Subject: Robot arm for our rental fleet

We rent packing cells to wineries and food plants, mostly by the season. They travel by van, are set up by strangers and come back knocked about. We want our own six-axis collaborative robot arm, 5,000 a year, to work beside people without a fence.

It should carry 12.5 kg, gripper included, at 1300 mm reach, with the load's centre up to 50 mm beyond the tool face. The two lowest axes should run at 120°/s and the others at 180°/s, each with a full turn either way. It should repeat to ±0.1 mm. Two people lift it, so 38 kg at most. It must sense contact at the tool up to 100 N and 10 N m, and hold its load if power fails. A depot technician should change a joint within an hour, with hand tools.

Conditions are IP54 and 0 to 50 °C; ISO 10218-1 and ISO/TS 15066 apply. Our control box supplies 48 V DC, 7.3 A continuous and 13 A peak. Tools fit ISO 9409-1-50-4-M6 and need 24 V at 1 A. Our plinths have four M8 threads on a 170 mm circle, and two 8 mm pins on that circle, 90° apart and midway between threads.

With the first arm we need one pedestal, its top 600 mm above the floor and its base within 350 mm across, and one vacuum gripper. That lifts five empty sparkling-wine bottles, neck down, from racks of 94 mm pitch. A bottle is 85 mm across, 310 mm long and 0.75 kg, with a hollow 60 mm wide and 32 mm deep in its base. One missing bottle mustn't drop the rest.

We aim at a build cost of €9,000 an arm, without the control box. I take it you have what robot makers usually have: machining, welding, electronics assembly and printing in reach, and suppliers for forging, moulding, castings, sheet metal, extrusions, rubber and drives.

# The design

**What full stretch asks of each axis**

1. **Links.** I set 612.7 mm from shoulder to elbow, 571.55 mm to wrist 1 and 119.85 mm to wrist 3's axis: 1304 mm together. The tool face stands another 116.55 mm to the side.

2. **Torques.** The payload weighs 122.6 N. Its centre can lie √(119.85² + 166.55²) = 205 mm from wrist 1's axis, so the levers are 0.205 m there, 0.777 m at the elbow and 1.389 m at the shoulder. The arm's own weight uses my mass estimates.

| Axis | Payload | Arm | Total | Rated / peak |
|---|---|---|---|---|
| Shoulder | 170 N m | 21.7 kg at 0.58 m: 124 | 294 | 281 / 330 |
| Elbow | 95 N m | 8.7 kg at 0.49 m: 42 | 137 | 138 / 150 |
| Wrist 1 | 25 N m | about 3 | 28 | 37 / 54 |

**Three joint sizes, not one or six**

3. **Sizes.** One size everywhere would be cheapest to tool. But the large gear, bearing and motor weigh 4.3 kg against 0.8 kg for the small set. Three large wrists would add 10.5 kg at about 1.2 m, or 124 N m, and take the shoulder to 418 N m. Six sizes would split the volume. I use large for axes 1 and 2, medium for 3 and small for 4 to 6. Wrist 2 differs only in a longer housing neck.

4. **Gear.** A planetary gear with 3 arcminutes of backlash would let the tool wander 1.1 mm at 1300 mm. I take strain wave gears, 100 to 1, with crossed roller output bearings. At 120°/s the large motor turns at 2000 rpm; at 180°/s the others turn at 3000. Rated torque is the lesser of motor × 100 × 0.75 and the gear's lasting limit: 281, 138 and 37 N m.

5. **Two encoders a joint.** One reads the motor. The other reads the output through a 16 mm centre tube, so gear wind-up is measured. The tube's 12 mm bore also carries the wires.

**Holding the load without power**

6. **Brake.** A disc brake's coil would have to lift the whole friction spring, 860 N at this small radius in the large joint. Instead a 2 W solenoid holds up a pin. When power fails, the pin drops between the spokes of a spring steel star gripped between bronze faces. The star slips at 4.6, 2.3 or 1.0 N m, which is 460, 230 or 100 N m at the output: above every load in the table and below the gears' emergency limits. The price is play before a spoke meets the pin: up to about 20 mm at the tool face from the shoulder, 22 mm from the elbow and 5 mm from wrist 1, which can add up.

**Seams a depot can open**

7. **Large seams.** A bolted flange needs screws outside the barrel or access from inside. Six seams from foot to forearm have sixteen shallow V teeth, drawn together by two half rings with 30° faces and two M5 screws. One wide tooth clocks them. The model has the screws at 4 N m, about 5 kN; they must be of class 12.9 and take 10 kN. Then, at a friction of 0.15, the large clamp gives about 100 N per mm of rim; 294 N m of bending asks 25.

8. **Wrist seams.** The same clamp takes 20 mm of radius. It would leave a 47 mm opening over output screws on a 46 mm circle. The wrists and tool flange therefore have spigots with eight radial M4 screws, unevenly spaced so that they fit one way.

9. **Sealing.** Stretched rubber bands cover all ten seams. Foam seals the lids, foot and turning clamps, and lip seals close the drives.

**Links and wires**

10. **Tubes.** The upper arm is a 110 × 3 mm aluminium tube. A brake stop gives 460,000 / 22,190 = 21 MPa at its bored ends, so stiffness decides: the forearm's 86 × 3 mm tube would have under half the stiffness. Both are bonded on 30 mm spigots. The forearm runs 137 mm to one side, which leaves 39 mm between the tubes.

11. **Wires.** Outside cables would snag in rental use. Power and bus run inside from board to board, tied at each end, with the joint's twist in loose fine-stranded wire between ties.

**Feeling the tool**

12. **Sensor.** Sensing force from motor current would include gear friction. A gauged aluminium flexure with three spokes carries the tool instead. Its board also supplies the tool's 24 V.

**The first cell**

13. **Gripper.** Fingers would need a drive and room to open round each bottle, with only 9 mm between neighbours. Five bellows cups seal in their hollow bases instead, at 66 N each against 7.4 N of bottle. A flow valve in each shuts when its bottle is missing. One printed hollow beam is both structure and manifold.

14. **Pedestal.** A 101.6 × 4 mm stainless column sees 460,000 / 28,800 = 16 MPa at its top in a brake stop. Four gussets stiffen its foot. With the arm stretched upward the stop also pushes sideways, 0.78 m above the floor. Arm and load have their common centre 294 / (34.2 × 9.81) = 0.88 m from the shoulder, so the foot sees up to 460 + 0.78 × 460 / 0.88 = 868 N m. That is 30 MPa, and about 3.5 kN on the worst of four anchors on a 250 mm circle. A folded arm stops more sharply, so its pull on the anchors is still to be worked out.

**Making**

- Housings, elbow bend and foot: A356, gravity die cast, then machined. A large housing cut from solid would start as a 10.6 kg billet, mostly chips. Gear seat and front bearing seat are bored in one chucking.
- Lids and wire guides: injection moulded in ASA and PA6, with draft and no side cores.
- Tubes: drawn stock, faced and bored. Flanges, shafts, clamps and tube ends: turned aluminium, milled where needed.
- Brake stars and friction washers: blanked. Friction collars: sintered. Heat bridges: sawn from an extrusion.
- Bands: moulded NBR. Foam: die cut. Slide rings: turned PTFE.
- Gripper beam and the cups that guide the bottles: laser-sintered PA12. Pedestal: laser cut, sawn and welded. One set doesn't pay for tools.
- Bought: motors, gears and output bearings to drawing, other bearings, seals, solenoids, encoder rings, connectors and suction cups.

**Assembly and service**

1. Bond stator and rotor. Lower the shaft with its end shield into the housing on a mandrel, which keeps the magnets off the stator.
2. Fit wave generator, gear, output flange and centre tube from below; brake, encoders and board from above.
3. Build upward from the foot, feeding each stretch of wire through the next part.
4. Fit wire guides, tie and plug the wires, close the lids, then mount the gripper and strap on its hose.
5. To change a joint, open its lid, unplug and untie the wires, take off the wire guide so that the plugs can pass, peel back the bands and undo the seams on both sides.

**Check against the brief**

- **Payload and reach:** met for short spells only. Full load at full stretch asks 294 N m at the shoulder, within the peak of 330 but above the large gear's lasting 281, and leaves little for acceleration. The elbow has no real margin either, at 137 N m of its rated 138, so the links beyond it must be weighed. The gear's 281 N m bind the average over a cycle, and the controller holds the shoulder to that. Equal travel at 294 N m and at 0.8 of it, for example, averages ((294³ + 235³) / 2)^(1/3) = 268 N m. Does any cell ask more? Then the large gear must grow.
- **Speed:** met by the motors, with no spare speed in the large and medium ones. Missed when lifting full load at full stretch: 294 N m at 120°/s is 616 W, and the supply's peak of 624 W leaves almost nothing for losses in gear and motor. Can the box give over 616 / 0.75 / 48 = 17 A, for which the 16 A base socket and the shoulder's 8 A fuse and wires would have to grow, or will less speed do there?
- **Full turns:** missed at the elbow and the shoulder. Folded, wrist 2 lies in the upper arm's plane and strikes it; I estimate ±160° usable. With the upper arm straight down, the elbow strikes the pedestal. Will that do? Full turns would need another layout. The other drives allow ±360°, within limits that keep the links apart and with the gripper hose off. Wire life is to be tested; wrist 3 has only 5 mm of spare length.
- **Repeatability ±0.1 mm:** to be tested.
- **Mass:** met by estimate, 33.5 kg of the 38 allowed.
- **Contact sensing:** to be tested and calibrated, also under full payload, whose own 123 N exceed a range of 100 N. The sensor's converters must therefore be set for 123 + 100 = 223 N and, as its flexure sits 29 mm behind the tool face, 123 × 0.079 + 100 × 0.029 + 10 = 23 N m, or 54 × 0.258 + 100 × 0.029 + 10 = 27 N m if the gripper ever holds its bottles level. The flexure itself is sized for the wrist's peak of 54 N m, at 350 MPa. But a wrist's brake slips at 100 N m, and all of that would give 350 × 100 / 54 = 648 MPa, above the yield near 500. The share that reaches the spokes must be worked out before release, and the spokes thickened if need be.
- **Holding without power:** missed until the spokes meet their pins, met on torque from there. Before that the stretched arm can sink by up to about 47 mm at the tool face. A second pin in shoulder and elbow, half a spoke pitch on, would leave 10 + 11 + 5 = 26 mm. Its place on end shield and drive board, and the socket for its solenoid, are still to be worked out; in the elbow the heat bridge stands in its place, so that end shield must be laid out anew. The pins' drop at full speed and the squeeze on a hand below are then to be tested. The ejector's valve must stay open without current, or the bottles would fall.
- **Joint change in an hour:** to be tested.
- **IP54, 0 to 50 °C, ISO 10218-1, ISO/TS 15066:** to be tested. At full stretch 120°/s is 2.7 m/s at the tool, far too fast to strike a person, so a lower speed for work beside people must be worked out and set in the controller.
- **Supply:** met only while the controller plans moves within 7.3 A continuous and 13 A peak.
- **Tool face and foot pattern:** met, with four M6 on 50 mm, a 63 mm spigot and a 6 mm pin hole; and four M8 on 170 mm, with a hole and a slot for the 8 mm pins midway between.
- **Tool supply:** laid out for 24 V at 1 A, to be tested.
- **Pedestal:** met, 600 mm high and 300 mm across, where 350 are allowed.
- **Gripper:** pitch met. The cups' rated pull is ample, but their seal in the hollow bases is to be tested. So is holding four bottles with one missing, since a shut valve still leaks 4 l/min. Gripper and bottles weigh about 1.8 + 3.75 = 5.6 kg. Even with their centre half a bottle down, 229 mm beyond the tool face, they ask 54 × 0.37 = 20 N m at wrist 1, under the payload's 25.
- **Cost:** not costed; quotes must be held against the €9,000 before release. Three shared joint sizes, castings and drawn tubes serve it.
- **Weak spot:** peak base torque on the shallow teeth pushes the rims apart about as hard as full overhang does. With the model's 5 kN a screw the clamp gives 50 N per mm, and both at once leave it no margin. A power cut in full swing is worse: both brakes slip at 460 N m and ask 25 × 460/294 + 25 × 460/330 = 74 N per mm. Hence the 10 kN, which would give 100. The medium rings are the narrowest, with about 60 mm² left beside a screw head: 10,000 / 60 = 167 MPa before bending, where 7075-T6 yields near 500. The shoulder's output clamp can see a similar mix to the base clamp's, so both need a proof test.

**Next**

1. Before release: raise the clamp screws to 10 kN and lay out the second brake pins in shoulder and elbow. The model that follows has neither yet. Also work out the brake's load on the sensor's spokes, and get quotes.
2. Meanwhile, ask the buyer about speed, turns and time at full stretch.

design.py (build123d, millimetres) builds the pieces and their assembly, and ends with product, the parts list, where each made piece names the folder of its shop programs. Its other words: bodies: what moves as one, the first standing still; joins: how the copies of a body hold; joints: a tree, each at 0 in the pose drawn; stops: copies that meet at the end of a range; couples: gears, screws, belts and cables; cables: drawn only; order: each copy with the way it comes from, and how far; show: about six seconds of the product at work; stands: false if it is held, hung or bolted down; mounted: what a wall, door or bench holds; carries: the load of its use; yearly: how many are made in a year; spec: the ratings, loads, sizes and flows of such a product; drives: what moves each axis; tools: tool points with their payload; unit: two parts of one bought reducer or screw; harnesses: wires and cables with their ends, holds and runs, cut to length; tolerances: datums, sizes and fits that matter, by piece. Part 1 of 4:

FILE: design.py
"""Six-axis collaborative arm, 1300 mm reach, on a pedestal, with a vacuum gripper for five bottles.

A joint module has its origin where its own axis (z, toward the lid) crosses that of its side port (x).
Profiles are lists of (radius, z); a corner may add ("c", chamfer) or ("r", fillet).
"""

import functools
from dataclasses import dataclass, replace
from math import atan2, cos, degrees, pi, radians, sin, sqrt, tan

from build123d import *


# Axes
SHOULDER_HEIGHT = 180.7
UPPER_ARM = 612.7
FOREARM = 571.55
UPPER_ARM_OFFSET = 176
FOREARM_OFFSET = 39
WRIST_1_OFFSET = 174.15
WRIST_2_OFFSET = 119.85
WRIST_3_OFFSET = 116.55

# Pose
FOOT_HEADING = 112
ARM_HEADING = -48
LEAN_BACK = 26
ELBOW_BEND = 103.5
ROW_HEADING = 30

# Screws: pitch, clearance hole and head diameter of ISO 4762
PITCH = {3: 0.5, 4: 0.7, 5: 0.8, 6: 1, 8: 1.25}
CLEARANCE = {3: 3.4, 4: 4.5, 5: 5.5, 6: 6.6, 8: 8.5}
HEAD = {3: 5.5, 4: 7, 5: 8.5, 6: 10, 8: 13}
SUNK_HEAD = 8.96  # ISO 10642 M4
LEAD_IN = ("c", 0.5)
EDGE = ("c", 0.3)
SLIP = 0.015  # off the radius of a spigot
SNUG = 0.005  # off the radius of what centres the gear or slides in a bearing
PRESS = 0.01  # on the radius of the centre tube's foot
BOND = 0.03  # glue line
LEVEL = 0.03  # plus or minus, on the faces that set a gap or a clamp's grip
DRAFT = 2


@dataclass(frozen=True)
class Module:
    """One size of joint. All but its outside is"""

    name: str
    r: float  # barrel
    end: float  # crossing to the barrel's output end
    mate: float  # crossing to the plane where the next link begins
    port: float  # crossing to the side port's end
    band: float  # width of the seam band
    top: float  # crossing to the top of the lid
    rim: float  # crossing to the middle of the slanted rim
    slant: float
    crown: float  # radius of the lid's edge
    clamped: bool
    gear: int  # strain wave size
    gear_r: float  # flanges of circular spline and output bearing
    gear_circle: float
    gear_screw: tuple
    gear_flange: float  # thickness of each of the two
    teeth: float  # width of the teeth, as in the catalogue set of that size
    cup: float  # from the flexspline's boss to the circular spline's face, likewise
    sunk: float  # how deep the cup stands in the output bearing
    face: float  # z of the output bearing's face
    race_r: float
    race: float  # width of the inner ring
    outer_r: float  # body of the outer ring
    hub_screw: tuple  # flexspline and output flange to the inner ring
    hub: float  # what that screw clamps
    cup_screws: tuple  # circle radius, count
    flange_screws: tuple
    front: tuple  # front motor bearing: bore, outside
    stator: tuple  # outside, bore, stack, end winding, slots
    rotor: tuple  # bore, poles
    preload: tuple  # the motor bearings' wave washer: turns, free height, newtons as fitted
    star_r: float
    spokes: int
    brake_spring: tuple  # thickness, free height, newtons as fitted
    post: float  # standoff from board to lid
    lid_angles: tuple
    shield_angles: tuple
    brake_angle: float
    lead_r: float  # where the leads leave the winding
    lead_angle: float
    motor_socket: tuple  # radius and angle on the board
    guide_angle: float  # of the wire guide's two screws, each side of the wire way

    neck = property(lambda j: j.port - (j.band / 2 if j.clamped else j.band))  # where the neck's skin ends
    seat = property(lambda j: j.cup_z + j.cup)  # the gear's seat on the web
    cup_z = property(lambda j: j.face + j.race - j.sunk)
    pitch_r = property(lambda j: 1.27 * j.gear)
    front_z = property(lambda j: j.seat + WEB_LIP + WAVE_WASHER)
    stack_z = property(lambda j: j.seat + WEB + 1.5 + j.stator[3])
    winding_z = property(lambda j: j.stack_z + j.stator[2] + j.stator[3])
    winding_r = property(lambda j: (j.stator[0] + j.stator[1]) / 4)
    deck = property(lambda j: j.winding_z + 1.5)  # the end shield's seat
    shield_z = property(lambda j: j.deck + SHIELD)
    board_z = property(lambda j: j.shield_z + BOARD_POST)
    post_z = property(lambda j: j.board_z + BOARD + j.post)
    shaft_top = property(lambda j: j.shield_z + CLIP_Z + CLIP + CLIP_EDGE)
    encoder_z = property(lambda j: j.board_z + BOARD + READER + READER_GAP)
    guide_z = property(lambda j: j.board_z + BOARD + GUIDE_POST)
    guide_angles = property(lambda j: (-j.guide_angle, j.guide_angle))
    board_angles = property(lambda j: j.lid_angles + j.guide_angles)
    room_r = property(lambda j: j.r - 4.6)
    board_r = property(lambda j: j.r - 5)
    post_r = property(lambda j: j.r - 9)
    pot_r = property(lambda j: j.stator[0] / 2 + 4)
    wire_r = property(lambda j: j.pot_r + 3)
    pin_r = property(lambda j: j.star_r - 2.5)
    cam_circle = property(lambda j: (SHAFT_BORE + j.front[0]) / 4)
    clamp_r = property(lambda j: j.r - BAND_SEAT)
    clamp_screw_r = property(lambda j: j.lip_r + 4.4)
    lip_r = property(lambda j: j.clamp_r - 11)
    throat_r = property(lambda j: j.lip_r - LIP)
    bore_r = property(lambda j: j.lip_r - 9 if j.clamped else SPIGOT_R - 2)


LARGE = Module("Large", r=75.5, end=81, mate=UPPER_ARM_OFFSET / 2, port=UPPER_ARM_OFFSET / 2, band=14, top=86, rim=55.5, slant=17, crown=10, clamped=True,
               gear=32, gear_r=71, gear_circle=66, gear_screw=(5, 25), gear_flange=7.5, teeth=14, cup=37.8, sunk=2.8,
               face=-73, race_r=47, race=18, outer_r=56, hub_screw=(6, 16), hub=7, cup_screws=(25, 12), flange_screws=(38, 12),
               front=(40, 52), stator=(115, 87, 25, 6.5, 24), rotor=(72, 28), preload=(3, 4.5, 270), star_r=48, spokes=4, brake_spring=(0.75, 1.65, 860), post=30,
               lid_angles=(30, 90, 150, 210, 270, 330), shield_angles=(45, 165, 225, 315), brake_angle=120, lead_r=52, lead_angle=240, motor_socket=(56, 190), guide_angle=12)
MEDIUM = Module("Medium", r=58.5, end=62, mate=(UPPER_ARM_OFFSET - FOREARM_OFFSET) / 2, port=(UPPER_ARM_OFFSET - FOREARM_OFFSET) / 2, band=13, top=68, rim=43.5, slant=17, crown=10, clamped=True,
                gear=25, gear_r=55, gear_circle=51, gear_screw=(4, 20), gear_flange=6, teeth=10, cup=31.8, sunk=4.8,
                face=-56, race_r=38, race=13, outer_r=46, hub_screw=(5, 12), hub=5, cup_screws=(19, 12), flange_screws=(30, 12),
                front=(35, 47), stator=(85, 63, 15, 4.5, 18), rotor=(51, 20), preload=(2, 4, 160), star_r=38, spokes=2, brake_spring=(0.55, 1.5, 430), post=22,
                lid_angles=(45, 135, 225, 315), shield_angles=(75, 165, 255, 345), brake_angle=105, lead_r=39.5, lead_angle=280, motor_socket=(46, 190), guide_angle=25)
SMALL = Module("Small", r=45, end=53.5, mate=54.5, port=WRIST_2_OFFSET - 54.5, band=10, top=58, rim=34, slant=20, crown=10, clamped=False,
               gear=20, gear_r=42, gear_circle=38.5, gear_screw=(3, 16), gear_flange=5, teeth=7.5, cup=28.8, sunk=4.8,
               face=-56, race_r=30, race=10, outer_r=35, hub_screw=(4, 10), hub=5.3, cup_screws=(16, 8), flange_screws=(23, 8),
               front=(30, 42), stator=(60, 43, 10, 4.5, 18), rotor=(33, 20), preload=(1, 3.5, 80), star_r=29, spokes=2, brake_spring=(0.4, 1.3, 185), post=22,
               lid_angles=(60, 180, 300), shield_angles=(45, 135, 225, 315), brake_angle=97, lead_r=28, lead_angle=265, motor_socket=(33.6, 215), guide_angle=20)
LONG_NECK = replace(SMALL, port=WRIST_1_OFFSET - FOREARM_OFFSET - SMALL.mate)  # wrist 2

# Common to all modules
GEAR_SCREWS = 12
POCKET_SLENDER = 3.6  # depth over width of the cast pockets
RIB_START = 15  # ribs and gear screws straddle the wire way
WEB, WEB_LIP = 8.5, 1.5
BEARING_WIDTH, BALL = 7, 3.2
REAR_BEARING = (25, 37)  # 6805
SHAFT_BORE = 17.5
CENTRE_TUBE, TUBE_JOURNAL = (16, 12), 15
TUBE_BEARING, TUBE_BEARING_WIDTH, TUBE_BALL = (15, 21), 4, 1.6  # 6702
ENCODER_HUB_R, ENCODER_HUB, SET_SCREW, SET_SCREW_Z, TUBE_FLAT, TUBE_FLAT_LENGTH = 12, 8.5, 5, 4.4, 7.2, 5
HUB_LIP, DOG, DOG_HOLE = 1, (2, 1), 2.2
KEY_ANGLE = 245  # the hub's set screw faces the low side of the rim, between the standoffs
PILOT_R, PILOT = 11, 7  # bore of the output bearing, and the flange's length in it
CUP_PILOT_R, CUP_PILOT, GEAR_GAP = 13, 1.5, 0.5
SEAL, SEAL_GRIP = 3, 0.12  # width and depth of the lip seals, and what lip and rim give
CAM_SCREWS, CAM_THREAD = 4, 7
CAM_PLATE = 4
SHAFT_NOSE = 2  # the motor shaft reaches so far into the gear
SHIELD, SHIELD_THREAD = 5, 6.5
SHIELD_LIP = 1.3
WAVE_WASHER = 1.5
SNAP_RING, SNAP_WIDTH, SNAP_GROOVE, SNAP_SLOT, SNAP_LAND = 0.8, 2.6, 38.2, 0.9, 1.1  # spiral retaining ring for a 37 bore
STAR_Z, STAR, SPOKE_ROOT, SPOKE_TIP, SPOKE_FILLET = 2, 1.5, 7, 1.8, 8
FRICTION_R, FRICTION_COLLAR, FRICTION_WASHER, BRAKE_SPRING = 16, 1.5, 1, 1
CLIP_Z = STAR_Z + STAR + FRICTION_WASHER + BRAKE_SPRING
CLIP, CLIP_GROOVE, CLIP_SLOT, CLIP_EDGE, CLIP_BACK, CLIP_LUG, CLIP_GAP = 1.2, 23.9, 1.3, 1.7, 3, (4, 4.4), 4.2  # DIN 471, 25
SHAFT_FLATS, SHAFT_FLAT_LENGTH = 23.4, CLIP_EDGE + CLIP + CLIP_Z + SHIELD_LIP + 0.2
COLLAR_R, COLLAR_PLAY = 14.2, 0.07
CARRIER_R, CARRIER, CARRIER_SPIGOT = 15, 0.9, 4
ENCODER_RING = (19, 34, 1.4)
MASTER_TRACK_R, TRACK_SPACING = 32 * 1.5 / pi, 3.6  # iC-MU150: 32 pairs of 1.5 mm poles, and a nonius track of 31 inside it
READER, READER_GAP, BOARD_HOLE_R = 0.9, 0.4, 8.5
SOLENOID_R, SOLENOID_Z, SOLENOID, SOLENOID_EAR, SOLENOID_JAW, PIN_R, PIN_STROKE = 5.5, 4.2, 17, 3.5, 1.4, 2, 4
SOLENOID_SCREWS = ((7, -8.5), (7, 8.5))
BOARD, BOARD_POST, STUD, SHORT_STUD, STANDOFF_THREAD = 1.6, 12, 6, 4, 6
WIRE_WAY, LEAD_BOW = 14, 23
GUIDE_POST, GUIDE_PLATE, GUIDE_WALL, GUIDE_ARM, GUIDE_BOSS_R = 15, 2, 1.4, 9, 3.5
GUIDE_SEAT = 2  # lifts the screws' heads, so that their tips stay off the floor of the standoffs' threads
BRIDGE_WALL, BRIDGE_WIDTH, BRIDGE_FACE, TIE_SLOT, BUNDLE_R = 1.8, 4, 5.35, (1.8, 3.2), 2
TIE_MOUNT, TIE_MOUNT_BASE, TIE_MOUNT_HOLE, CLINCH_STUD = (12, 8, 5), 2, 11, 10
HEAT_BRIDGE, HEAT_FOOT, HEAT_SCREW, HEAT_PAD, HEAT_PAD_AT, HEAT_PAD_GAP = 34, 3.5, (8.3, 12), (9, 1.5), -11, 1.1  # along the radius from the star's tips
LID_WALL, LID_BEAD, LID_BEAD_HEIGHT, LID_RECESS_R = 2.2, 1.2, 3.5, 3.4
GASKET, GASKET_GAP, RIM_WALL = 2, 1.3, 3.1  # closed-cell foam, squeezed by 35%

# Clamped connection: sixteen V teeth, one wider, and two half rings, all with 30 degree faces
FLANK = 30
TEETH, TOOTH, RECESS, LAND = 16, 1.3, 1.8, 0.3
WIDE_TOOTH, WIDE_RECESS = 2, 3.6  # the wide tooth only clocks the rims: its flanks stay 0.4 clear, and the other fifteen seat
LIP = 2.6
CLAMP_GAP, CLAMP_SIDE, CLAMP_SEAT, CLAMP_THREAD, CLAMP_POCKET, CLAMP_MOUTH, TAKE_UP = 2.5, 1, 11, 10, 8.8, 6, 0.6
FOAM, FOAM_WIDTH = 1.5, 6
BAND_SEAT, BAND_PROUD, BAND_STRETCH, BAND_LIP = 1.5, 0.3, 0.35, 0.35

# Screwed connection of the wrists
SPIGOT_R, SPIGOT, RADIAL_Z, RADIAL_THREAD = 39, 10.5, 5.3, 7.2
RADIAL_ANGLES = (27.5, 67.5, 112.5, 157.5, 202.5, 247.5, 292.5, 332.5)  # uneven, so that it fits one way
RADIAL_HEAD_R = 43.1
SLIDE_RING, SLIDE_RING_PILOT = 0.7, 2

# Tubes: outside radius, wall
UPPER_TUBE = (55, 3)
FOREARM_TUBE = (43, 3)
TUBE_LAP, TUBE_SEAT, TUBE_BOND = 30, 0.5, 0.06  # length of the bond, what is bored out of the wall for it, and its glue line
SHOULDER_FLARE, ELBOW_FLARE, FOREARM_FLARE, FLARE_RUN_OUT, WRIST_COLLAR = 27, 15, 24, 6, 2
UPPER_TUBE_LENGTH = UPPER_ARM - LARGE.port - MEDIUM.port - SHOULDER_FLARE - ELBOW_FLARE - 2 * FLARE_RUN_OUT
FOREARM_TUBE_LENGTH = FOREARM - MEDIUM.port - SMALL.port - FOREARM_FLARE - FLARE_RUN_OUT - WRIST_COLLAR
BEND_R, BEND_WALL = MEDIUM.r - 0.3, 4.5

# Foot: four M8 bolts on a 170 circle and two 8 mm pins
FOOT_R, FOOT_SKIRT, FOOT_CONE = 95, 22, 82
FOOT = SHOULDER_HEIGHT - LARGE.mate
FOOT_CIRCLE, FOOT_BOLT_Z, FOOT_BOLT_ANGLES = 85, 18.5, (45, 135, 225, 315)
FOOT_PIN, FOOT_PIN_DEPTH, FOOT_PIN_SLOT, FOOT_PIN_ANGLES = 8, 10, 10, (90, 180)
FOOT_POCKET_AT, FOOT_POCKET_Z, FOOT_POCKET_R, FOOT_POCKET_SPREAD = 87, 25, 11, 30
FOOT_ROOM_R, COVER_R, COVER_Z, COVER, COVER_CIRCLE = 69, 79, 4, 1.5, 74
FOOT_GASKET_R, FOOT_GASKET_Z, FOOT_DOWEL, DOWEL_SEAT = 71.5, COVER_Z + 1.4, 16, 7.97
FOOT_WALL, FOOT_FLANGE = 6.5, 15.5
COVER_ANGLES, COVER_THREAD, FOOT_TIE = (20, 110, 200, 290), 7.5, Pos(0, 28) * Rot(0, 0, 90)
EARTH_PLACE, EARTH_BOSS_R, EARTH_FACE, EARTH_THREAD, EARTH_LUG = Rot(0, 0, -90) * Pos(61, 0, FOOT - 22) * Rot(180, 0, 0), 6, (14, 1.5), 8.5, 0.8
SOCKET_Z, SOCKET_X, SOCKET_FACE, SOCKET_THREAD = 42, 84, 30, (16, 1.5)  # the face takes a 19 mm socket spanner

# Tool flange, from the tool face inward: ISO 9409-1-50-4-M6
TOOL = WRIST_3_OFFSET - SMALL.mate
ISO_SPIGOT_R, ISO_SPIGOT, ISO_CIRCLE, ISO_RECESS_R, ISO_RECESS, ISO_PIN = 31.5, 6.5, 25, 15.75, 6, 6
ISO_ANGLES, ISO_THREAD, ISO_PIN_DEPTH = (45, 135, 225, 315), 8, 6.5
TOOL_PLATE, TOOL_SEAL_Z, HUB_THREAD, FLEXURE_THREAD = 13, 9.8, 9.5, 7.2
FLEXURE_Z, FLEXURE, FLEXURE_HUB_R, FLEXURE_RING_R, FLEXURE_SPOKE, FLEXURE_PILOT_R = 25, 8, 16, 28, 5, 5
BLADE_X, BLADE, BLADE_SPAN, BLADE_SLOT, BLADE_RELIEF_R, GAUGE_AT, GAUGE = 26, 1, 19, 3.4, 29.8, 19.5, 2.5
FLEXURE_HUB_CIRCLE, FLEXURE_CIRCLE, TOOL_POST = 10.5, 32.5, 8
FLEXURE_ANGLES, TOOL_POST_ANGLES = (30, 90, 150, 210, 270, 330), (60, 180, 300)
CONNECTOR_Z, CONNECTOR_X, CONNECTOR_FLAT = 38, 43.5, 14

# Gripper, from the tool face down
CUPS, CUP_PITCH = 5, 94
CUP_PLACES = [(k - (CUPS - 1) / 2) * CUP_PITCH for k in range(CUPS)]
BEAM_HALF, BEAM_WIDE, BEAM_R, BEAM_NECK_R, BEAM_EDGE, BEAM_LUG = 13, 72, 15, 14, 11, (20, 24, 25)
BEAM_WALL, BEAM_RIB, BEAM_SEAT, CLAW_WALL, CLAW_PLAY, CLAW_KEY = 3, 56, -18, 3, 0.8, 11.5
CLAW_SKIN, CLAW_RIBS = 1.6, (33, 57, 123, 147)
CLAW_TOP, CLAW_SHOULDER, CLAW_SLOT, CLAW_TIP, CLAW_GAP, CLAW_FRAME, CLAW_CORE = -38, -53, -74, -121, 30, 72, 86
PIPE_THREAD = (13.16, 1.337)  # G1/4
LIMITER_R, LIMITER_HEAD = 4, 1
INLET, INLET_HEADING, ELBOW_FITTING, PORT_THREAD, PORT_BOSS_R = (62, 12), 70, (25, 20), 10, 11
PORT_INSERT, SCREW_INSERT = (16, PORT_THREAD), (5.6, 8)  # outside and length
BEAM_LAY = 45  # the beam is drawn as it lies in the powder bed, from corner to corner
ANCHOR_AT, ANCHOR_WIDTH, ANCHOR_SEAT, ANCHOR_EAR, ANCHOR_SPAN, ANCHOR_BRACKET = 58, 18, -2, 4, 48, 12  # the conduit's clamp, from the inlet
BOTTLE_R, BOTTLE, LIP_SQUEEZE = 42.5, 310, 0.3
PUNT_R, PUNT, CUP_VALVE, CUP_THREAD = 30, 32, 11, 11
HOSE_R, HOSE_STAND_OFF, STRAP = 14.5, {UPPER_TUBE: 23, FOREARM_TUBE: 54}, 20
UPPER_STRAP_AT, FOREARM_STRAP_AT = 292, 112
BUCKLE_ANGLE, LATCH_ANGLE, LATCH = {UPPER_TUBE: 125, FOREARM_TUBE: -150}, 40, (16, 6, 18)

# Pedestal
PEDESTAL = 600
TOP_PLATE, FLOOR_PLATE, FLOOR_R, ANCHOR_CIRCLE, ANCHOR_HOLE = 12, 12, 150, 125, 14
COLUMN = (101.6, 4)
PLATE_EDGE = 0.5  # chamfer on the cut edges
GUSSET, GUSSET_WIDE, GUSSET_TOP, GUSSET_KNEE, GUSSET_HEADING = 6, 45, 450, 300, 12

UP = (Align.CENTER, Align.CENTER, Align.MIN)
DOWN = (Align.CENTER, Align.CENTER, Align.MAX)
FLIP = Rot(180, 0, 0)
ALONG_X = Rot(0, 90, 0)


# Features that several pieces share

def slope(angle):
    return tan(radians(angle))


def polar(radius, angle, z=0):
    return (radius * cos(radians(angle)), radius * sin(radians(angle)), z)


def around(radius, angles, z=0):
    return [Rot(0, 0, a) * Pos(radius, 0, z) for a in angles]


def evenly(count, start=0):
    return [start + 360 * k / count for k in range(count)]


def section(profile):
    """The half section of a round piece, in the XZ plane."""
    with BuildSketch() as half:
        with BuildLine():
            Polyline([corner[:2] for corner in profile], close=True)
        make_face()
        for r, z, kind, size in (corner for corner in profile if len(corner) > 2):
            (chamfer if kind == "c" else fillet)(half.vertices().sort_by_distance((r, z, 0))[0], size)
    return Plane.XZ * half.sketch.face()


def ring_profile(inner, outer, z0, z1, edge=()):
    return [(inner, z0, *edge), (outer, z0, *edge), (outer, z1, *edge), (inner, z1, *edge)]


def turned(profile):
    with BuildPart() as piece:
        revolve(section(profile), Axis.Z)
    return piece.part


def tap_drill(size, pitch=None):
    return round((size - (pitch or PITCH[size])) * 10 + 0.01) / 10


def drilled_depth(size, thread):
    return thread + 3 * PITCH[size]


def bore(places, diameter, depth):
    with Locations(places):
        Cylinder(diameter / 2, depth, align=DOWN, mode=Mode.SUBTRACT)


def tap(places, size, thread):
    bore(places, size, thread)
    bore(places, tap_drill(size), drilled_depth(size, thread))


def lip_profile(j, face=0):
    """A clamp rim from its bore to its throat; z runs from the mating plane into the piece."""
    return [(j.bore_r, face), (j.lip_r, face), (j.lip_r, LIP), (j.throat_r, LIP + LIP * slope(FLANK))]


def sleeve_profile(j):
    """The sleeve of a screwed connection from its bore to its band seat; z runs from its mouth inward."""
    return [(j.bore_r, SPIGOT), (SPIGOT_R, SPIGOT), (SPIGOT_R, 0, *LEAD_IN), (j.clamp_r, 0, *EDGE), (j.clamp_r, j.band)]


def vees(j, height, way):
    """The teeth (way -1) or the recesses (way 1) of a clamp rim."""
    with BuildPart() as ring:
        for angle in evenly(TEETH):
            flat = (WIDE_RECESS if way > 0 else WIDE_TOOTH) / 2 if angle == 0 else 0
            root, tip = (flat + (RECESS - z) / slope(FLANK) for z in (-LAND, height))
            with BuildSketch(Plane.YZ.rotated((0, 0, angle)).offset(j.bore_r - 2)):
                with BuildLine():
                    Polyline([(-root, -way * LAND), (root, -way * LAND), *[(y, way * height) for y in sorted({tip, -tip}, reverse=True)]], close=True)
                make_face()
            extrude(amount=j.lip_r - j.bore_r + 3, dir=polar(1, angle))
        if way < 0:
            revolve(section(ring_profile(j.bore_r, j.lip_r, -height, LAND)), Axis.Z, mode=Mode.INTERSECT)
    return ring.part


def radial_places(radius, z=RADIAL_Z):
    return [place * ALONG_X for place in around(radius, RADIAL_ANGLES, z)]


def sink_radial_holes(mouth):
    hole, cone = CLEARANCE[4] / 2, SUNK_HEAD / 2
    with Locations([mouth * place for place in radial_places(RADIAL_HEAD_R)]):
        add(turned([(0, -5), (hole, -5), (hole, hole - cone), (cone + 1, 1), (0, 1)]), mode=Mode.SUBTRACT)


def port_place(j):
    """The side port's mating plane, with z into the housing and x toward the lid."""
    return Pos(j.port, 0, 0) * Rot(0, -90, 0)


def rim_plane(j, above=0):
    return Plane(Pos(0, 0, j.rim) * Rot(0, -j.slant, 0)).offset(above)


# Housings and lids

def neck_blend(j):
    """The side port's neck, which flows into the barrel: narrowly at the crotch, broadly at the flanks."""
    count, neck_r, sunk_r = 48, j.r - 0.6, j.r - 0.25
    reach = j.rim + j.r * slope(j.slant) - 1

    def loop(t, x=None):
        points = []
        for k in range(count):
            a = 2 * pi * k / count + 0.2 * sin(4 * pi * k / count) + 0.1
            y, rise = neck_r * sin(a), -cos(a)
            corner, on_neck, on_barrel = sqrt(sunk_r**2 - y**2), reach * sqrt(0.45 + 0.55 * rise**2), reach * rise / sqrt(0.35 + 0.65 * rise**2)
            points.append((corner + (on_neck - corner) * (1 - t) ** 2 if x is None else x, y, neck_r * rise + (on_barrel - neck_r * rise) * t**2))
        return Wire(Edge.make_spline(points, periodic=True, parameters=list(range(count + 1))))

    mouth, root, blend = loop(0, j.neck), loop(1, 0), [loop(k / 4) for k in range(5)]
    skins = [Shell.make_loft(loops).face() for loops in ([mouth, blend[0]], blend, [blend[-1], root])]
    return Solid(Shell([Face(mouth), *skins, Face(root)]))


@functools.cache
def housing_skin(j):
    with BuildPart() as skin:
        with Locations((0, 0, -j.end)):
            Cylinder(j.r, j.end + j.top, rotation=(0, 0, 180), align=UP)
        add(neck_blend(j))
        split(bisect_by=rim_plane(j), keep=Keep.BOTTOM)
    return skin.part


def lid_room(j, top):
    """The cast room under the lid, and the pockets between the ribs of the stator's pot"""
    middle, wide, floor = (j.pot_r + j.room_r) / 2 - 0.2, j.room_r - j.pot_r - 0.4, j.deck + 1.5
    bottom = floor - POCKET_SLENDER * wide
    sweep_angle = 360 / GEAR_SCREWS - degrees((j.gear_screw[0] + 4.5 + wide) / middle)
    with BuildPart() as pocket:
        for z in (floor, bottom):
            with BuildSketch(Plane.XY.offset(z)):
                SlotArc(Edge.make_circle(middle, start_angle=-sweep_angle / 2, end_angle=sweep_angle / 2), wide - 2 * (floor - z) * slope(DRAFT / 2))
        loft()
        fillet(pocket.edges().group_by(Axis.Z)[0], 2)
    with BuildPart() as room:
        with Locations((0, 0, floor)):
            Cone(j.room_r + 0.4, j.room_r + 0.4 + (top - floor) * slope(DRAFT * 0.6), top - floor, align=UP)
        with PolarLocations(0, GEAR_SCREWS):
            add(pocket.part)
    return room.part


def port_room(j, mouth):
    """The ribbed hollow of the side port."""
    back, front = 0.45 * j.r, j.neck - 4.5
    with BuildPart() as room:
        with BuildSketch(Plane.YZ.offset(back)):
            Circle(j.room_r)
            Rectangle(0.9 * j.r, 2 * j.r, mode=Mode.SUBTRACT)
            Circle(j.bore_r)
            with Locations(around(0.85 * j.r, (0, 32, 148, 180, 212, 328))):
                Rectangle(j.r, 3.5, mode=Mode.SUBTRACT)
        extrude(amount=front - back)
        with BuildSketch(Plane.YZ.offset(front)):
            Circle(j.bore_r)
        extrude(amount=mouth - front)
        Cylinder(j.r + 0.3, 4 * j.r, rotation=(0, 0, 180), mode=Mode.SUBTRACT)
    return room.part


def wire_window(j):
    """Lets the wires from the side port into the barrel."""
    low, high = j.deck - 14, j.bore_r - 3
    with BuildSketch() as window, Locations((0, (low + high) / 2)):
        SlotOverall(high - low, WIRE_WAY, rotation=90)
    return window.sketch


def barrel_bores(j):
    """What is turned out of the barrel: gear seat, bearing seat, stator seat and the end shield's register."""
    bearing_r, stator_r = j.front[1] / 2, j.stator[0] / 2 + BOND
    return [(0, -j.end), (j.gear_r + 0.5, -j.end), (j.gear_r, 0.5 - j.end), (j.gear_r, j.seat), (bearing_r - 2, j.seat),
            (bearing_r - 2, j.seat + WEB_LIP), (bearing_r, j.seat + WEB_LIP), (bearing_r, j.seat + WEB, *LEAD_IN),
            (stator_r - 1, j.seat + WEB), (stator_r - 1, j.stack_z), (stator_r, j.stack_z), (stator_r, j.deck, *LEAD_IN),
            (j.room_r, j.deck), (j.room_r, j.deck + 1.2), (j.room_r + 0.3, j.deck + 1.5), (0, j.deck + 1.5)]


def port_profile(j):
    depth = j.port - j.neck + 1
    return [*lip_profile(j), (j.throat_r, depth), (j.bore_r, depth)] if j.clamped else [*sleeve_profile(j)[:-1], (j.clamp_r, depth), (j.bore_r, depth)]


def gear_thread(j):
    return j.gear_screw[1] - 2 * j.gear_flange + 1.5


def make_housing(j):
    with BuildPart() as housing:
        add(housing_skin(j))
        add(port_room(j, j.port), mode=Mode.SUBTRACT)
        extrude(Plane.YZ.offset(j.pot_r + 2) * wire_window(j), amount=j.r - j.pot_r, mode=Mode.SUBTRACT)
        with Locations(port_place(j)):
            add(turned(port_profile(j)))
            if j.clamped:
                add(vees(j, RECESS, 1), mode=Mode.SUBTRACT)
            else:
                Cylinder(SPIGOT_R, SPIGOT, align=UP, mode=Mode.SUBTRACT)
        if not j.clamped:
            sink_radial_holes(port_place(j))
        add(lid_room(j, j.top), mode=Mode.SUBTRACT)
        revolve(section(barrel_bores(j)), Axis.Z, mode=Mode.SUBTRACT)
        tap([place * FLIP for place in around(j.gear_circle, evenly(GEAR_SCREWS, RIB_START), j.seat)], j.gear_screw[0], gear_thread(j))
        tap(around(j.post_r, j.shield_angles, j.deck), 3, SHIELD_THREAD)
    return housing.part


def lid_dome(j, inset=0):
    radius = j.r - inset
    return turned([(0, 0), (radius + j.rim * slope(DRAFT), 0), (radius - (j.top - inset - j.rim) * slope(DRAFT), j.top - inset, "r", j.crown - inset), (0, j.top - inset)])


def lid_bosses(j):
    with BuildPart() as bosses:
        with BuildSketch(Plane.XY.offset(j.post_z)):
            with Locations(around(j.post_r + 5, j.lid_angles)):
                SlotCenterToCenter(10, 2 * LID_RECESS_R + 3.2)
        extrude(amount=j.top - j.post_z, taper=-DRAFT)
        add(lid_dome(j, LID_WALL / 2), mode=Mode.INTERSECT)
    return bosses.part


def make_lid(j):
    seat = j.post_z + LID_WALL
    with BuildPart() as bead:
        Cone(j.r + LID_BEAD + j.rim * slope(1), j.r + LID_BEAD - (j.top - j.rim) * slope(1), j.top, align=UP)
        split(bisect_by=rim_plane(j, GASKET_GAP + LID_BEAD_HEIGHT), keep=Keep.BOTTOM)
    with BuildPart() as lid:
        add(lid_dome(j))
        add(bead.part)
        add(lid_dome(j, LID_WALL), mode=Mode.SUBTRACT)
        add(lid_bosses(j))
        split(bisect_by=rim_plane(j, GASKET_GAP), keep=Keep.TOP)
        with Locations(around(j.post_r, j.lid_angles, seat)):
            Cone(LID_RECESS_R, LID_RECESS_R + 10 * slope(DRAFT), 10, align=UP, mode=Mode.SUBTRACT)
        bore(around(j.post_r, j.lid_angles, seat), 3.8, LID_WALL)
    return lid.part


def make_lid_gasket(j):
    stretch = 1 / cos(radians(j.slant))
    with BuildPart() as gasket:
        with BuildSketch():
            Ellipse(j.r * stretch, j.r)
            Ellipse((j.r - RIM_WALL) * stretch, j.r - RIM_WALL, mode=Mode.SUBTRACT)
        extrude(amount=GASKET)
    return gasket.part


# The made pieces of a drive

def output_flange_profile(j):
    plate, tube_r, wire_r = j.face - j.hub, TUBE_JOURNAL / 2, CENTRE_TUBE[1] / 2
    if j.clamped:
        rim = [(j.bore_r, plate), *[(r, z - j.mate) for r, z in lip_profile(j, LAND)], (j.throat_r, j.face, *LEAD_IN)]
    else:
        nose, hollow_r = -j.mate - SPIGOT, SPIGOT_R - 11
        rim = [(hollow_r, plate), (hollow_r, nose, *LEAD_IN), (SPIGOT_R - SLIP, nose, *LEAD_IN), (SPIGOT_R - SLIP, j.face, *EDGE)]
    return [*rim, (PILOT_R - SLIP, j.face), (PILOT_R - SLIP, j.face + PILOT, *LEAD_IN), (tube_r, j.face + PILOT, *LEAD_IN), (tube_r, plate + 2), (wire_r, plate + 2), (wire_r, plate, "r", 1.5)]


def make_output_flange(j):
    with BuildPart() as flange:
        revolve(section(output_flange_profile(j)), Axis.Z)
        if j.clamped:
            with Locations((0, 0, -j.mate)):
                add(vees(j, TOOTH, -1))
        else:
            tap(radial_places(SPIGOT_R, -j.mate - RADIAL_Z), 4, RADIAL_THREAD)
        bore(around(j.flange_screws[0], evenly(j.flange_screws[1]), j.face), CLEARANCE[j.hub_screw[0]], j.hub)
    return flange.part


def tube_seal_z(j):
    return j.shaft_top - CARRIER_SPIGOT - 0.5


def tube_bearing_z(j):
    return tube_seal_z(j) - SEAL - 0.5 - TUBE_BEARING_WIDTH


def tube_top(j):
    return j.encoder_z + ENCODER_HUB - HUB_LIP


def centre_tube_profile(j):
    """Pressed into the output flange; its upper journal slides in a bearing in the motor shaft, close under the encoder ring."""
    (outer, inner), foot_r, journal_r = (d / 2 for d in CENTRE_TUBE), TUBE_JOURNAL / 2 + PRESS, TUBE_JOURNAL / 2 - SNUG
    foot, shoulder = j.face - j.hub + 2, tube_bearing_z(j) - 1.5
    return [(inner, foot), (foot_r, foot, *EDGE), (foot_r, j.face + 7.5), (outer, j.face + 8.5), (outer, shoulder - 1), (journal_r, shoulder), (journal_r, tube_top(j), *EDGE), (inner, tube_top(j), "r", 0.3)]


def make_centre_tube(j):
    with BuildPart() as tube:
        revolve(section(centre_tube_profile(j)), Axis.Z)
        with Locations((TUBE_FLAT + 1, 0, tube_top(j))):
            Box(2, TUBE_JOURNAL, TUBE_FLAT_LENGTH, align=DOWN, mode=Mode.SUBTRACT)
        bore([Pos(TUBE_FLAT, 0, j.encoder_z + SET_SCREW_Z) * ALONG_X], DOG_HOLE, 3)
    return tube.part


def encoder_hub_profile():
    inner, seat_r, mouth_r = TUBE_JOURNAL / 2, ENCODER_RING[0] / 2 - SLIP, CENTRE_TUBE[1] / 2
    return [(inner, 0, *EDGE), (seat_r, 0, *EDGE), (seat_r, ENCODER_RING[2]), (ENCODER_HUB_R, ENCODER_RING[2]), (ENCODER_HUB_R, ENCODER_HUB, *EDGE),
            (mouth_r, ENCODER_HUB, "r", 0.7), (mouth_r, ENCODER_HUB - HUB_LIP), (inner, ENCODER_HUB - HUB_LIP)]


def make_encoder_hub():
    """Its lip seats on the tube's end, which sets the reader gap. The set screw clocks it on the flat, and its dog keys it in the tube's cross hole."""
    with BuildPart() as hub:
        revolve(section(encoder_hub_profile()), Axis.Z)
        bore([Pos(ENCODER_HUB_R, 0, SET_SCREW_Z) * ALONG_X], 3, 6)
    return hub.part


def rear_bearing_z(j):
    return j.shield_z - SHIELD_LIP - BEARING_WIDTH


def motor_shaft_profile(j):
    nose, top = j.seat - SHAFT_NOSE, j.shaft_top
    front_r, rear_r, hub_r = j.front[0] / 2 + 0.004, REAR_BEARING[0] / 2 + 0.004, j.rotor[0] / 2 - BOND  # journals 0.008 over size: a light press
    seat_r, wall = TUBE_BEARING[1] / 2 - 0.004, top - CLIP_EDGE
    return [(SHAFT_BORE / 2, nose, *EDGE), (front_r, nose, *LEAD_IN), (front_r, j.front_z + BEARING_WIDTH), (front_r + 1.7, j.front_z + BEARING_WIDTH), (front_r + 1.7, j.stack_z - 2),
            (hub_r + 1.5, j.stack_z - 2), (hub_r + 1.5, j.stack_z), (hub_r, j.stack_z), (hub_r, j.stack_z + j.stator[2], *LEAD_IN),
            (rear_r + 1.7, j.stack_z + j.stator[2]), (rear_r + 1.7, rear_bearing_z(j)), (rear_r, rear_bearing_z(j)),
            (rear_r, wall - CLIP_SLOT), (CLIP_GROOVE / 2, wall - CLIP_SLOT), (CLIP_GROOVE / 2, wall), (rear_r, wall), (rear_r, top, *EDGE),
            (seat_r, top, *EDGE), (seat_r, tube_bearing_z(j)), (SHAFT_BORE / 2, tube_bearing_z(j))]


def make_motor_shaft(j):
    with BuildPart() as shaft:
        revolve(section(motor_shaft_profile(j)), Axis.Z)
        tap([place * FLIP for place in around(j.cam_circle, evenly(CAM_SCREWS), j.seat - SHAFT_NOSE)], 3, CAM_THREAD)
        with Locations(around(SHAFT_FLATS / 2 + 2, (0, 180), j.shaft_top)):
            Box(4, REAR_BEARING[0], SHAFT_FLAT_LENGTH, align=DOWN, mode=Mode.SUBTRACT)
    return shaft.part


def end_shield_profile(j):
    """Lip and snap ring locate the rear bearing, and with it the motor shaft, both ways."""
    seat_r, groove_r, wall = REAR_BEARING[1] / 2, SNAP_GROOVE / 2, rear_bearing_z(j) - SNAP_SLOT
    low = wall - SNAP_LAND
    return [(seat_r, wall + SNAP_SLOT), (groove_r, wall + SNAP_SLOT), (groove_r, wall), (seat_r, wall),
            (seat_r, low, *EDGE), (seat_r + 3, low, *EDGE), (seat_r + 3, j.deck), (j.room_r - SLIP, j.deck, *LEAD_IN), (j.room_r - SLIP, j.shield_z, *EDGE),
            (seat_r - 3, j.shield_z), (seat_r - 3, j.shield_z - SHIELD_LIP), (seat_r, j.shield_z - SHIELD_LIP)]


def wire_notches(j):
    """Angle, radius of the round end's centre and width of the notches for the through wires and the motor's leads."""
    return [(0, j.wire_r, WIRE_WAY), (j.lead_angle, j.winding_r + 1.5, 10 if j.name == "Small" else 18)]


def notch(notches, z, depth):
    for angle, radius, width in notches:
        with BuildSketch(Plane.XY.offset(z)) as slot:
            with Locations(around(radius + 20, [angle])):
                SlotCenterToCenter(40, width)
        extrude(slot.sketch, amount=depth, mode=Mode.SUBTRACT)


def solenoid_place(j):
    return Rot(0, 0, j.brake_angle) * Pos(j.pin_r, 0, j.shield_z)


def heat_bridge_place(j):
    return Rot(0, 0, j.motor_socket[1]) * Pos(j.star_r, 0, j.shield_z)


HEAT_SCREWS = [Pos(HEAT_SCREW[0], side * HEAT_SCREW[1]) for side in (-1, 1)]


def shield_threads(j):
    bridge = [heat_bridge_place(j) * screw for screw in HEAT_SCREWS] if j.clamped else []
    return around(j.post_r, j.board_angles, j.shield_z) + [solenoid_place(j) * Pos(x, y) for x, y in SOLENOID_SCREWS] + bridge


def make_end_shield(j):
    with BuildPart() as shield:
        revolve(section(end_shield_profile(j)), Axis.Z)
        notch(wire_notches(j), j.deck, SHIELD)
        bore(around(j.post_r, j.shield_angles, j.shield_z), CLEARANCE[3], SHIELD)
        bore(shield_threads(j), 3, SHIELD)
    return shield.part


def make_brake_star(j):
    """The spoke that meets the pin springs to take the star's own energy: 0.15 J, 1.1 kN and 1150 MPa at most from full speed, in strip that bears 1400."""
    with BuildPart() as star:
        with BuildSketch() as outline:
            Circle(FRICTION_R)
            root = sqrt(FRICTION_R**2 - SPOKE_ROOT**2 / 4) - 0.1
            with PolarLocations(0, j.spokes):
                Polygon((root, -SPOKE_ROOT / 2), (j.star_r, -SPOKE_TIP / 2), (j.star_r, SPOKE_TIP / 2), (root, SPOKE_ROOT / 2), align=None)
            fillet(outline.vertices().filter_by(lambda v: Vector(v).length < FRICTION_R + 1), SPOKE_FILLET)
            fillet(outline.vertices().filter_by(lambda v: Vector(v).length > j.star_r - 1), STAR / 2)
            Circle(REAR_BEARING[0] / 2 + 0.1, mode=Mode.SUBTRACT)
        extrude(amount=STAR)
    return star.part


def keyed_opening(play):
    with BuildSketch() as opening:
        Circle(REAR_BEARING[0] / 2 + play)
        Rectangle(SHAFT_FLATS + 2 * play, 2 * FRICTION_R, mode=Mode.INTERSECT)
    return opening.sketch


def make_friction_collar():
    """Collar and washer are both keyed on the shaft's flats, so that only the star slips."""
    with BuildPart() as collar:
        with Locations((0, 0, STAR_Z)):
            Cylinder(FRICTION_R, FRICTION_COLLAR, align=DOWN)
            Cylinder(COLLAR_R, STAR_Z + SHIELD_LIP, align=DOWN)
        extrude(keyed_opening(COLLAR_PLAY), amount=STAR_Z, both=True, mode=Mode.SUBTRACT)
    return collar.part


def make_friction_washer():
    with BuildPart() as washer:
        Cylinder(FRICTION_R, FRICTION_WASHER, align=UP)
        extrude(keyed_opening(0.1), amount=FRICTION_WASHER, mode=Mode.SUBTRACT)
    return washer.part


def encoder_carrier_profile():
    inner, spigot_r, seat_r, top = TUBE_JOURNAL / 2 + 0.75, TUBE_BEARING[1] / 2 - SLIP, ENCODER_RING[0] / 2 - SLIP, CARRIER + ENCODER_RING[2] - 0.2
    return [(inner, -CARRIER_SPIGOT, *EDGE), (spigot_r, -CARRIER_SPIGOT, *EDGE), (spigot_r, 0), (CARRIER_R, 0), (CARRIER_R, CARRIER), (seat_r, CARRIER), (seat_r, top, *EDGE), (inner, top)]


def make_encoder_carrier():
    """Is bonded into the motor shaft and seats on its end, which sets the reader gap; the brake has no part in it."""
    with BuildPart() as carrier:
        revolve(section(encoder_carrier_profile()), Axis.Z)
    return carrier.part


def drive_sockets(j):
    """Reference and place of each socket on a drive board; its pins lie in a row along x."""
    def facing(radius, angle):
        return Rot(0, 0, angle) * Pos(radius, 0) * Rot(0, 0, 90)

    return {"tube power": ("J1", facing(25, -62)), "port power": ("J2", Pos(j.pot_r - 10, -13)), "tube bus": ("J3", facing(23, 58)), "port bus": ("J4", Pos(j.pot_r - 10, 13)),
            "motor": ("J5", facing(*j.motor_socket)), "brake": ("J6", facing(j.pin_r + 5, j.brake_angle + degrees(17 / (j.pin_r + 5))))}


def make_drive_board(j):
    with BuildPart() as board:
        Cylinder(j.board_r, BOARD, align=UP)
        Hole(BOARD_HOLE_R)
        notch([*wire_notches(j), (j.brake_angle, j.pin_r, 2 * SOLENOID_R + 2)], 0, BOARD)
        bore(around(j.post_r, j.board_angles, BOARD), 3.2, BOARD)
    return board.part


def heat_bridge_outline():
    """A foot outside the brake star, an arm over it, and a face under the power stage."""
    near, far, top, under, over = HEAT_PAD_AT + HEAT_PAD[0] / 2, HEAT_PAD_AT - HEAT_PAD[0] / 2, BOARD_POST - HEAT_PAD_GAP, STAR_Z + STAR + 1, 7.5
    return [(1.5, 0), (12, 0), (12, HEAT_FOOT), (4.5, HEAT_FOOT), (4.5, over), (near, over), (near, top), (far, top), (far, under), (1.5, under)]


def make_heat_bridge():
    """Takes the MOSFETs' heat to the end shield and the casting, 2 K a watt with its pad."""
    with BuildPart() as bridge:
        with BuildSketch(Plane.XZ):
            Polygon(*heat_bridge_outline(), align=None)
        extrude(amount=HEAT_BRIDGE / 2, both=True)
        bore([screw * Pos(0, 0, HEAT_FOOT) for screw in HEAT_SCREWS], CLEARANCE[3], HEAT_FOOT)
    return bridge.part


def make_thermal_pad():
    with BuildPart() as pad:
        Box(HEAT_PAD[0], HEAT_BRIDGE, HEAT_PAD[1], align=UP)
    return pad.part


def tie_places(j):
    """Where the through wires are tied to the guide: on the axis, and over the wire way. x points to the tie's bridge."""
    z = GUIDE_PLATE + TIE_SLOT[1] / 2
    return {"tube": Pos(0, 0, z), "port": Pos(j.wire_r - BRIDGE_FACE + BUNDLE_R, 0, z) * Rot(0, 0, 180)}


def tie_bridges(j):
    """The middle of each bridge, on top of the plate."""
    return [place * Pos(BUNDLE_R + BRIDGE_WALL + TIE_SLOT[0] / 2, 0, -TIE_SLOT[1] / 2) for place in tie_places(j).values()]


def tie_tunnel():
    """The way for the tie under a bridge, and the window in the plate through which it is moulded."""
    with BuildPart() as tunnel:
        for z in (-GUIDE_PLATE, TIE_SLOT[1]):
            with BuildSketch(Plane.XY.offset(z)):
                Rectangle(TIE_SLOT[0] - 2 * z * slope(1), BRIDGE_WIDTH - 2 * z * slope(2 * DRAFT))
        loft(ruled=True)
    return tunnel.part


def make_wire_guide(j):
    """Two closed bridges hold the ties, and the wires clear of the turning tube's mouth; its apron lines their way past board and brake star. z = 0 is the plate's underside."""
    apron_r, drop = WIRE_WAY / 2 - 0.05, j.guide_z - j.deck - 2
    lean = drop * slope(0.5)
    with BuildPart() as apron, Locations(Pos(j.wire_r, 0, 0) * FLIP):
        Cone(apron_r, apron_r - lean, drop, align=UP)
        Cone(apron_r - GUIDE_WALL - lean, apron_r - GUIDE_WALL, drop, align=UP, mode=Mode.SUBTRACT)
        split(bisect_by=Plane((j.wire_r, 0, 0), z_dir=(-1, 0, slope(1))))
    with BuildPart() as guide:
        with BuildSketch() as plate:
            SlotArc(Edge.make_circle(j.post_r, start_angle=-j.guide_angle, end_angle=j.guide_angle), 2 * GUIDE_BOSS_R + 0.6)
            with Locations((j.wire_r, 0)):
                Circle(apron_r + 4)
            with Locations((BUNDLE_R, 0)):
                Rectangle(j.wire_r - BUNDLE_R, GUIDE_ARM, align=(Align.MIN, Align.CENTER))
            Circle(j.post_r + GUIDE_BOSS_R + 0.3, mode=Mode.INTERSECT)
            with Locations((j.wire_r + 10, 0)):
                SlotCenterToCenter(20, 2 * (apron_r - GUIDE_WALL - lean), mode=Mode.SUBTRACT)
        extrude(amount=GUIDE_PLATE)
        add(apron.part)
        drafted([place * FLIP for place in around(j.post_r, j.guide_angles)], GUIDE_BOSS_R, GUIDE_POST)
        drafted(around(j.post_r, j.guide_angles, -GUIDE_POST), CLEARANCE[3] / 2 + 0.2, GUIDE_POST + GUIDE_PLATE, Mode.SUBTRACT)
        drafted(around(j.post_r, j.guide_angles, GUIDE_PLATE), GUIDE_BOSS_R, GUIDE_SEAT)
        drafted([place * FLIP for place in around(j.post_r, j.guide_angles, GUIDE_PLATE + GUIDE_SEAT)], CLEARANCE[3] / 2, GUIDE_SEAT, Mode.SUBTRACT)
        with BuildSketch(Plane.XY.offset(GUIDE_PLATE)):
            with Locations([(bridge.position.X, 0) for bridge in tie_bridges(j)]):
                RectangleRounded(TIE_SLOT[0] + 2 * BRIDGE_WALL, BRIDGE_WIDTH, 0.8)
        extrude(amount=TIE_SLOT[1] + BRIDGE_WALL, taper=2 * DRAFT)
        with Locations(tie_bridges(j)):
            add(tie_tunnel(), mode=Mode.SUBTRACT)
    return guide.part


def make_tie_mount():
    """A saddle with a tunnel for the tie and a lug for the stud; the wires lie on it along x."""
    with BuildPart() as mount:
        Box(*TIE_MOUNT, align=UP)
        with BuildSketch(), Locations((0, TIE_MOUNT_HOLE / 2 + 1)):
            SlotCenterToCenter(TIE_MOUNT_HOLE - 2, TIE_MOUNT[1], rotation=90)
        extrude(amount=TIE_MOUNT_BASE)
        with Locations((0, 0, TIE_MOUNT_BASE)):
            Box(TIE_SLOT[1], TIE_MOUNT[1], TIE_SLOT[0], align=UP, mode=Mode.SUBTRACT)
        bore([Pos(0, TIE_MOUNT_HOLE, TIE_MOUNT_BASE)], CLEARANCE[3], TIE_MOUNT_BASE)
    return mount.part


# The bought units of a drive

def roller_vee(j, radius):
    half = (j.race - SEAL - 2) / 2
    middle = j.face + j.race - 0.5 - half
    return [(radius, middle - half), (radius + 0.7 * half, middle), (radius, middle + half)]


def make_output_bearing_outer(j):
    inner, low, top = j.race_r + 0.05, j.face + 0.5, j.seat - j.gear_flange
    with BuildPart() as outer:
        revolve(section([(j.race_r + SEAL, low), (j.outer_r, low, *LEAD_IN), (j.outer_r, j.face + j.race), (inner + 4, j.face + j.race + 1), (inner + 4, top - j.gear_flange),
                         (j.gear_r - SLIP, top - j.gear_flange), (j.gear_r - SLIP, top, *EDGE), (inner, top), *roller_vee(j, inner)[::-1], (inner, low + SEAL), (j.race_r + SEAL, low + SEAL)]), Axis.Z)
        bore(around(j.gear_circle, evenly(GEAR_SCREWS, RIB_START), top), CLEARANCE[j.gear_screw[0]], j.gear_flange)
    return outer.part


def inner_ring_threads(j):
    return around(j.cup_screws[0], evenly(j.cup_screws[1]), j.cup_z) + [place * FLIP for place in around(j.flange_screws[0], evenly(j.flange_screws[1]), j.face)]


def inner_ring_thread(j):
    return min(j.hub_screw[1] - j.hub + 2, j.race - j.sunk)

def make_output_bearing_inner(j):
    """The inner ring with its set of crossed rollers; the cup's closed end stands in its hollow."""
    hollow_r, step = j.pitch_r + 0.3, j.cup_z - CUP_PILOT - 0.3
    with BuildPart() as inner:
        revolve(section([(PILOT_R, j.face, *LEAD_IN), (j.race_r, j.face, *EDGE), *roller_vee(j, j.race_r), (j.race_r, j.face + j.race), (hollow_r, j.face + j.race, *LEAD_IN),
                         (hollow_r, j.cup_z), (CUP_PILOT_R, j.cup_z, *EDGE), (CUP_PILOT_R, step), (PILOT_R, step)]), Axis.Z)
        bore(inner_ring_threads(j), j.hub_screw[0], inner_ring_thread(j))
    return inner.part


def make_circular_spline(j):
    low, flange = j.seat - j.teeth, j.seat - j.gear_flange
    with BuildPart() as spline:
        revolve(section([(j.pitch_r + 0.1, low), (j.race_r, low, *LEAD_IN), (j.race_r, flange), (j.gear_r - SNUG, flange), (j.gear_r - SNUG, j.seat, *LEAD_IN), (j.pitch_r + 0.1, j.seat)]), Axis.Z)
        bore(around(j.gear_circle, evenly(GEAR_SCREWS, RIB_START), j.seat), CLEARANCE[j.gear_screw[0]], j.gear_flange)
    return spline.part


def make_flexspline(j):
    floor, top, boss_r, inner = j.cup_z, j.seat - GEAR_GAP, j.cup_screws[0] + j.hub_screw[0], PILOT_R + 0.5
    with BuildPart() as cup:
        revolve(section([(inner, floor - CUP_PILOT), (CUP_PILOT_R - SLIP, floor - CUP_PILOT, *EDGE), (CUP_PILOT_R - SLIP, floor), (boss_r, floor), (boss_r, floor + 1), (j.pitch_r - 0.5, floor + 1, "r", 1.5),
                         (j.pitch_r - 0.5, j.seat - j.teeth), (j.pitch_r, j.seat - j.teeth), (j.pitch_r, top), (j.pitch_r - 1.1, top), (j.pitch_r - 1.1, floor + 1.6, "r", 0.9),
                         (boss_r, floor + 1.6), (boss_r, floor + j.hub), (inner, floor + j.hub)]), Axis.Z)
        bore(around(j.cup_screws[0], evenly(j.cup_screws[1]), floor + j.hub), CLEARANCE[j.hub_screw[0]], j.hub)
    return cup.part


def make_wave_generator(j):
    """The cam in its thin ball bearing."""
    outer, low, top, nose = j.pitch_r - 1.2, j.seat - j.teeth, j.seat - 0.8, j.seat - SHAFT_NOSE
    hollow_r = j.pitch_r * 0.62
    with BuildPart() as cam:
        revolve(section([(SHAFT_BORE / 2, nose - CAM_PLATE), (hollow_r, nose - CAM_PLATE), (hollow_r, low), (outer, low, *EDGE), (outer, top), (j.front[0] / 2 + 2 * SNUG, top),
                         (j.front[0] / 2 + 2 * SNUG, nose), (SHAFT_BORE / 2, nose)]), Axis.Z)
        for z in (low, top - 1):
            revolve(section(ring_profile(0.8 * outer, outer - 1.2, z, z + 1)), Axis.Z, mode=Mode.SUBTRACT)
        bore(around(j.cam_circle, evenly(CAM_SCREWS), nose), CLEARANCE[3], CAM_PLATE)
    return cam.part


def make_stator(j):
    outside, inside, stack, _, slots = j.stator
    with BuildPart() as stator:
        Cylinder(outside / 2, stack, align=UP)
        Hole(inside / 2)
        with PolarLocations(inside / 2, slots):
            Box(2.4, 1.2, stack, align=UP, mode=Mode.SUBTRACT)
    return stator.part


def make_windings(j):
    outside, inside, stack, tall, slots = j.stator
    with BuildPart() as windings:
        for z, tip in ((-tall, -tall), (stack, stack + tall)):
            revolve(section(ring_profile(inside / 2 + 1.3, outside / 2 - 2, z, z + tall)), Axis.Z)
            with Locations(around(j.winding_r, evenly(slots, j.lead_angle + 180 / slots), tip)):
                Box(outside / 2 - inside / 2, 1, 1.5 * tall, mode=Mode.SUBTRACT)
    return windings.part


def make_rotor(j):
    outer, stack = j.stator[1] / 2 - 0.6, j.stator[2]
    with BuildPart() as rotor:
        revolve(section([(j.rotor[0] / 2, 0, *LEAD_IN), (outer, 0), (outer, stack), (j.rotor[0] / 2, stack)]), Axis.Z)
        with PolarLocations(outer, j.rotor[1]):
            Box(4, 0.5, stack, align=UP, mode=Mode.SUBTRACT)
    return rotor.part


def make_bearing_inner(size, width=BEARING_WIDTH, ball=BALL):
    with BuildPart() as inner:
        revolve(section(ring_profile(size[0] / 2, size[0] / 2 + 0.625 * ball - 0.1, 0, width, EDGE)), Axis.Z)
        with Locations((0, 0, width / 2)):
            Torus(size[0] / 2 + ball, ball / 2 + 0.03, mode=Mode.SUBTRACT)
    return inner.part


def make_bearing_outer(size, width=BEARING_WIDTH, ball=BALL):
    """The outer ring with the track that its balls fill."""
    with BuildPart() as outer:
        revolve(section(ring_profile(size[0] / 2 + 0.625 * ball + 0.1, size[1] / 2, 0, width, EDGE)), Axis.Z)
        with Locations((0, 0, width / 2)):
            Torus(size[0] / 2 + ball, ball / 2)
    return outer.part


def make_lip_seal(shaft_r):
    outer, lip = shaft_r + SEAL + SEAL_GRIP, shaft_r - SEAL_GRIP
    with BuildPart() as seal:
        revolve(section([(shaft_r + 0.8, 0), (outer, 0, *EDGE), (outer, SEAL, *EDGE), (outer - 0.9, SEAL), (outer - 0.9, 0.9), (shaft_r + 1.3, 0.9), (shaft_r + 0.7, 2.6), (lip, 2.6), (lip, 2)]), Axis.Z)
    return seal.part


def make_wave_washer(j):
    with BuildPart() as washer:
        Cylinder(j.front[1] / 2 - 0.25, WAVE_WASHER, align=UP)
        Hole(j.front[1] / 2 - 2.5)
    return washer.part


def make_snap_ring():
    with BuildPart() as ring:
        Cylinder(SNAP_GROOVE / 2, SNAP_RING, align=UP)
        Hole(SNAP_GROOVE / 2 - SNAP_WIDTH)
    return ring.part


def make_circlip():
    inner, (wide, high) = CLIP_GROOVE / 2, CLIP_LUG
    across, hanging = (CLIP_GAP + wide) / 2, (Align.CENTER, Align.MAX)
    with BuildPart() as clip:
        with BuildSketch():
            with Locations((0, 0.2 * CLIP_BACK)):
                Circle(inner + 0.8 * CLIP_BACK)
            with Locations([(side * across, -0.6 * inner) for side in (-1, 1)]):
                Rectangle(wide, inner + high, align=hanging)
            Circle(inner + high, mode=Mode.INTERSECT)
            Circle(inner, mode=Mode.SUBTRACT)
            Rectangle(CLIP_GAP, inner + 2 * high, align=hanging, mode=Mode.SUBTRACT)
            with Locations([(side * across, -inner - 1.8) for side in (-1, 1)]):
                Circle(1, mode=Mode.SUBTRACT)
        extrude(amount=CLIP)
    return clip.part


def make_disc_spring(j):
    """Sits near the flat top of its curve: the star slips at 4.6, 2.3 or 1 N m, under what the gear bears, with nothing to adjust."""
    inner, thick = REAR_BEARING[0] / 2 + 0.2, j.brake_spring[0]
    with BuildPart() as spring:
        revolve(section([(inner, BRAKE_SPRING - thick), (FRICTION_R - 0.8, 0), (FRICTION_R, 0), (FRICTION_R, thick), (inner + 0.8, BRAKE_SPRING), (inner, BRAKE_SPRING)]), Axis.Z)
    return spring.part


def make_encoder_ring():
    with BuildPart() as ring:
        revolve(section(ring_profile(ENCODER_RING[0] / 2, ENCODER_RING[1] / 2, 0, ENCODER_RING[2])), Axis.Z)
    return ring.part


def make_solenoid():
    """A tubular solenoid on a forked foot: the dropped pin bears above and below the star."""
    with BuildPart() as case:
        Box(8, 8, SOLENOID_JAW, align=UP)
        with Locations((SOLENOID_SCREWS[0][0], 0, 0)):
            Box(7, 23, SOLENOID_EAR, align=UP)
            Box(7, 8, SOLENOID_Z + 4, align=UP)
        with Locations((0, 0, SOLENOID_Z)):
            Cylinder(SOLENOID_R, SOLENOID, align=UP)
        bore([Pos(0, 0, SOLENOID_Z + 3)], 2 * PIN_R + 0.1, SOLENOID_Z + 3)
        bore([Pos(0, 0, SOLENOID_Z + 11 + PIN_STROKE)], 2 * PIN_R + 1.1, 8 + PIN_STROKE)
        bore([Pos(x, y, SOLENOID_EAR) for x, y in SOLENOID_SCREWS], CLEARANCE[3], SOLENOID_EAR)
    return case.part


def make_solenoid_pin():
    """Drawn pulled in; without current the solenoid's spring drops it between the spokes."""
    with BuildPart() as pin:
        with Locations((0, 0, SOLENOID_Z + 11 + PIN_STROKE)):
            Cylinder(PIN_R, 11 + PIN_STROKE, align=DOWN)
            Cylinder(PIN_R + 0.5, 8, align=DOWN)
    return pin.part


# Connections

def clamp_profile(j):
    side, inner, floor = j.band / 2 - CLAMP_SIDE, j.throat_r + TAKE_UP, j.lip_r + TAKE_UP
    flank = [(r, LIP + (j.lip_r - r) * slope(FLANK)) for r in (inner, floor)]
    return [(inner, -side), (j.clamp_r, -side), (j.clamp_r, side, *EDGE), (inner, side), *flank, *[(r, -z) for r, z in flank[::-1]]]
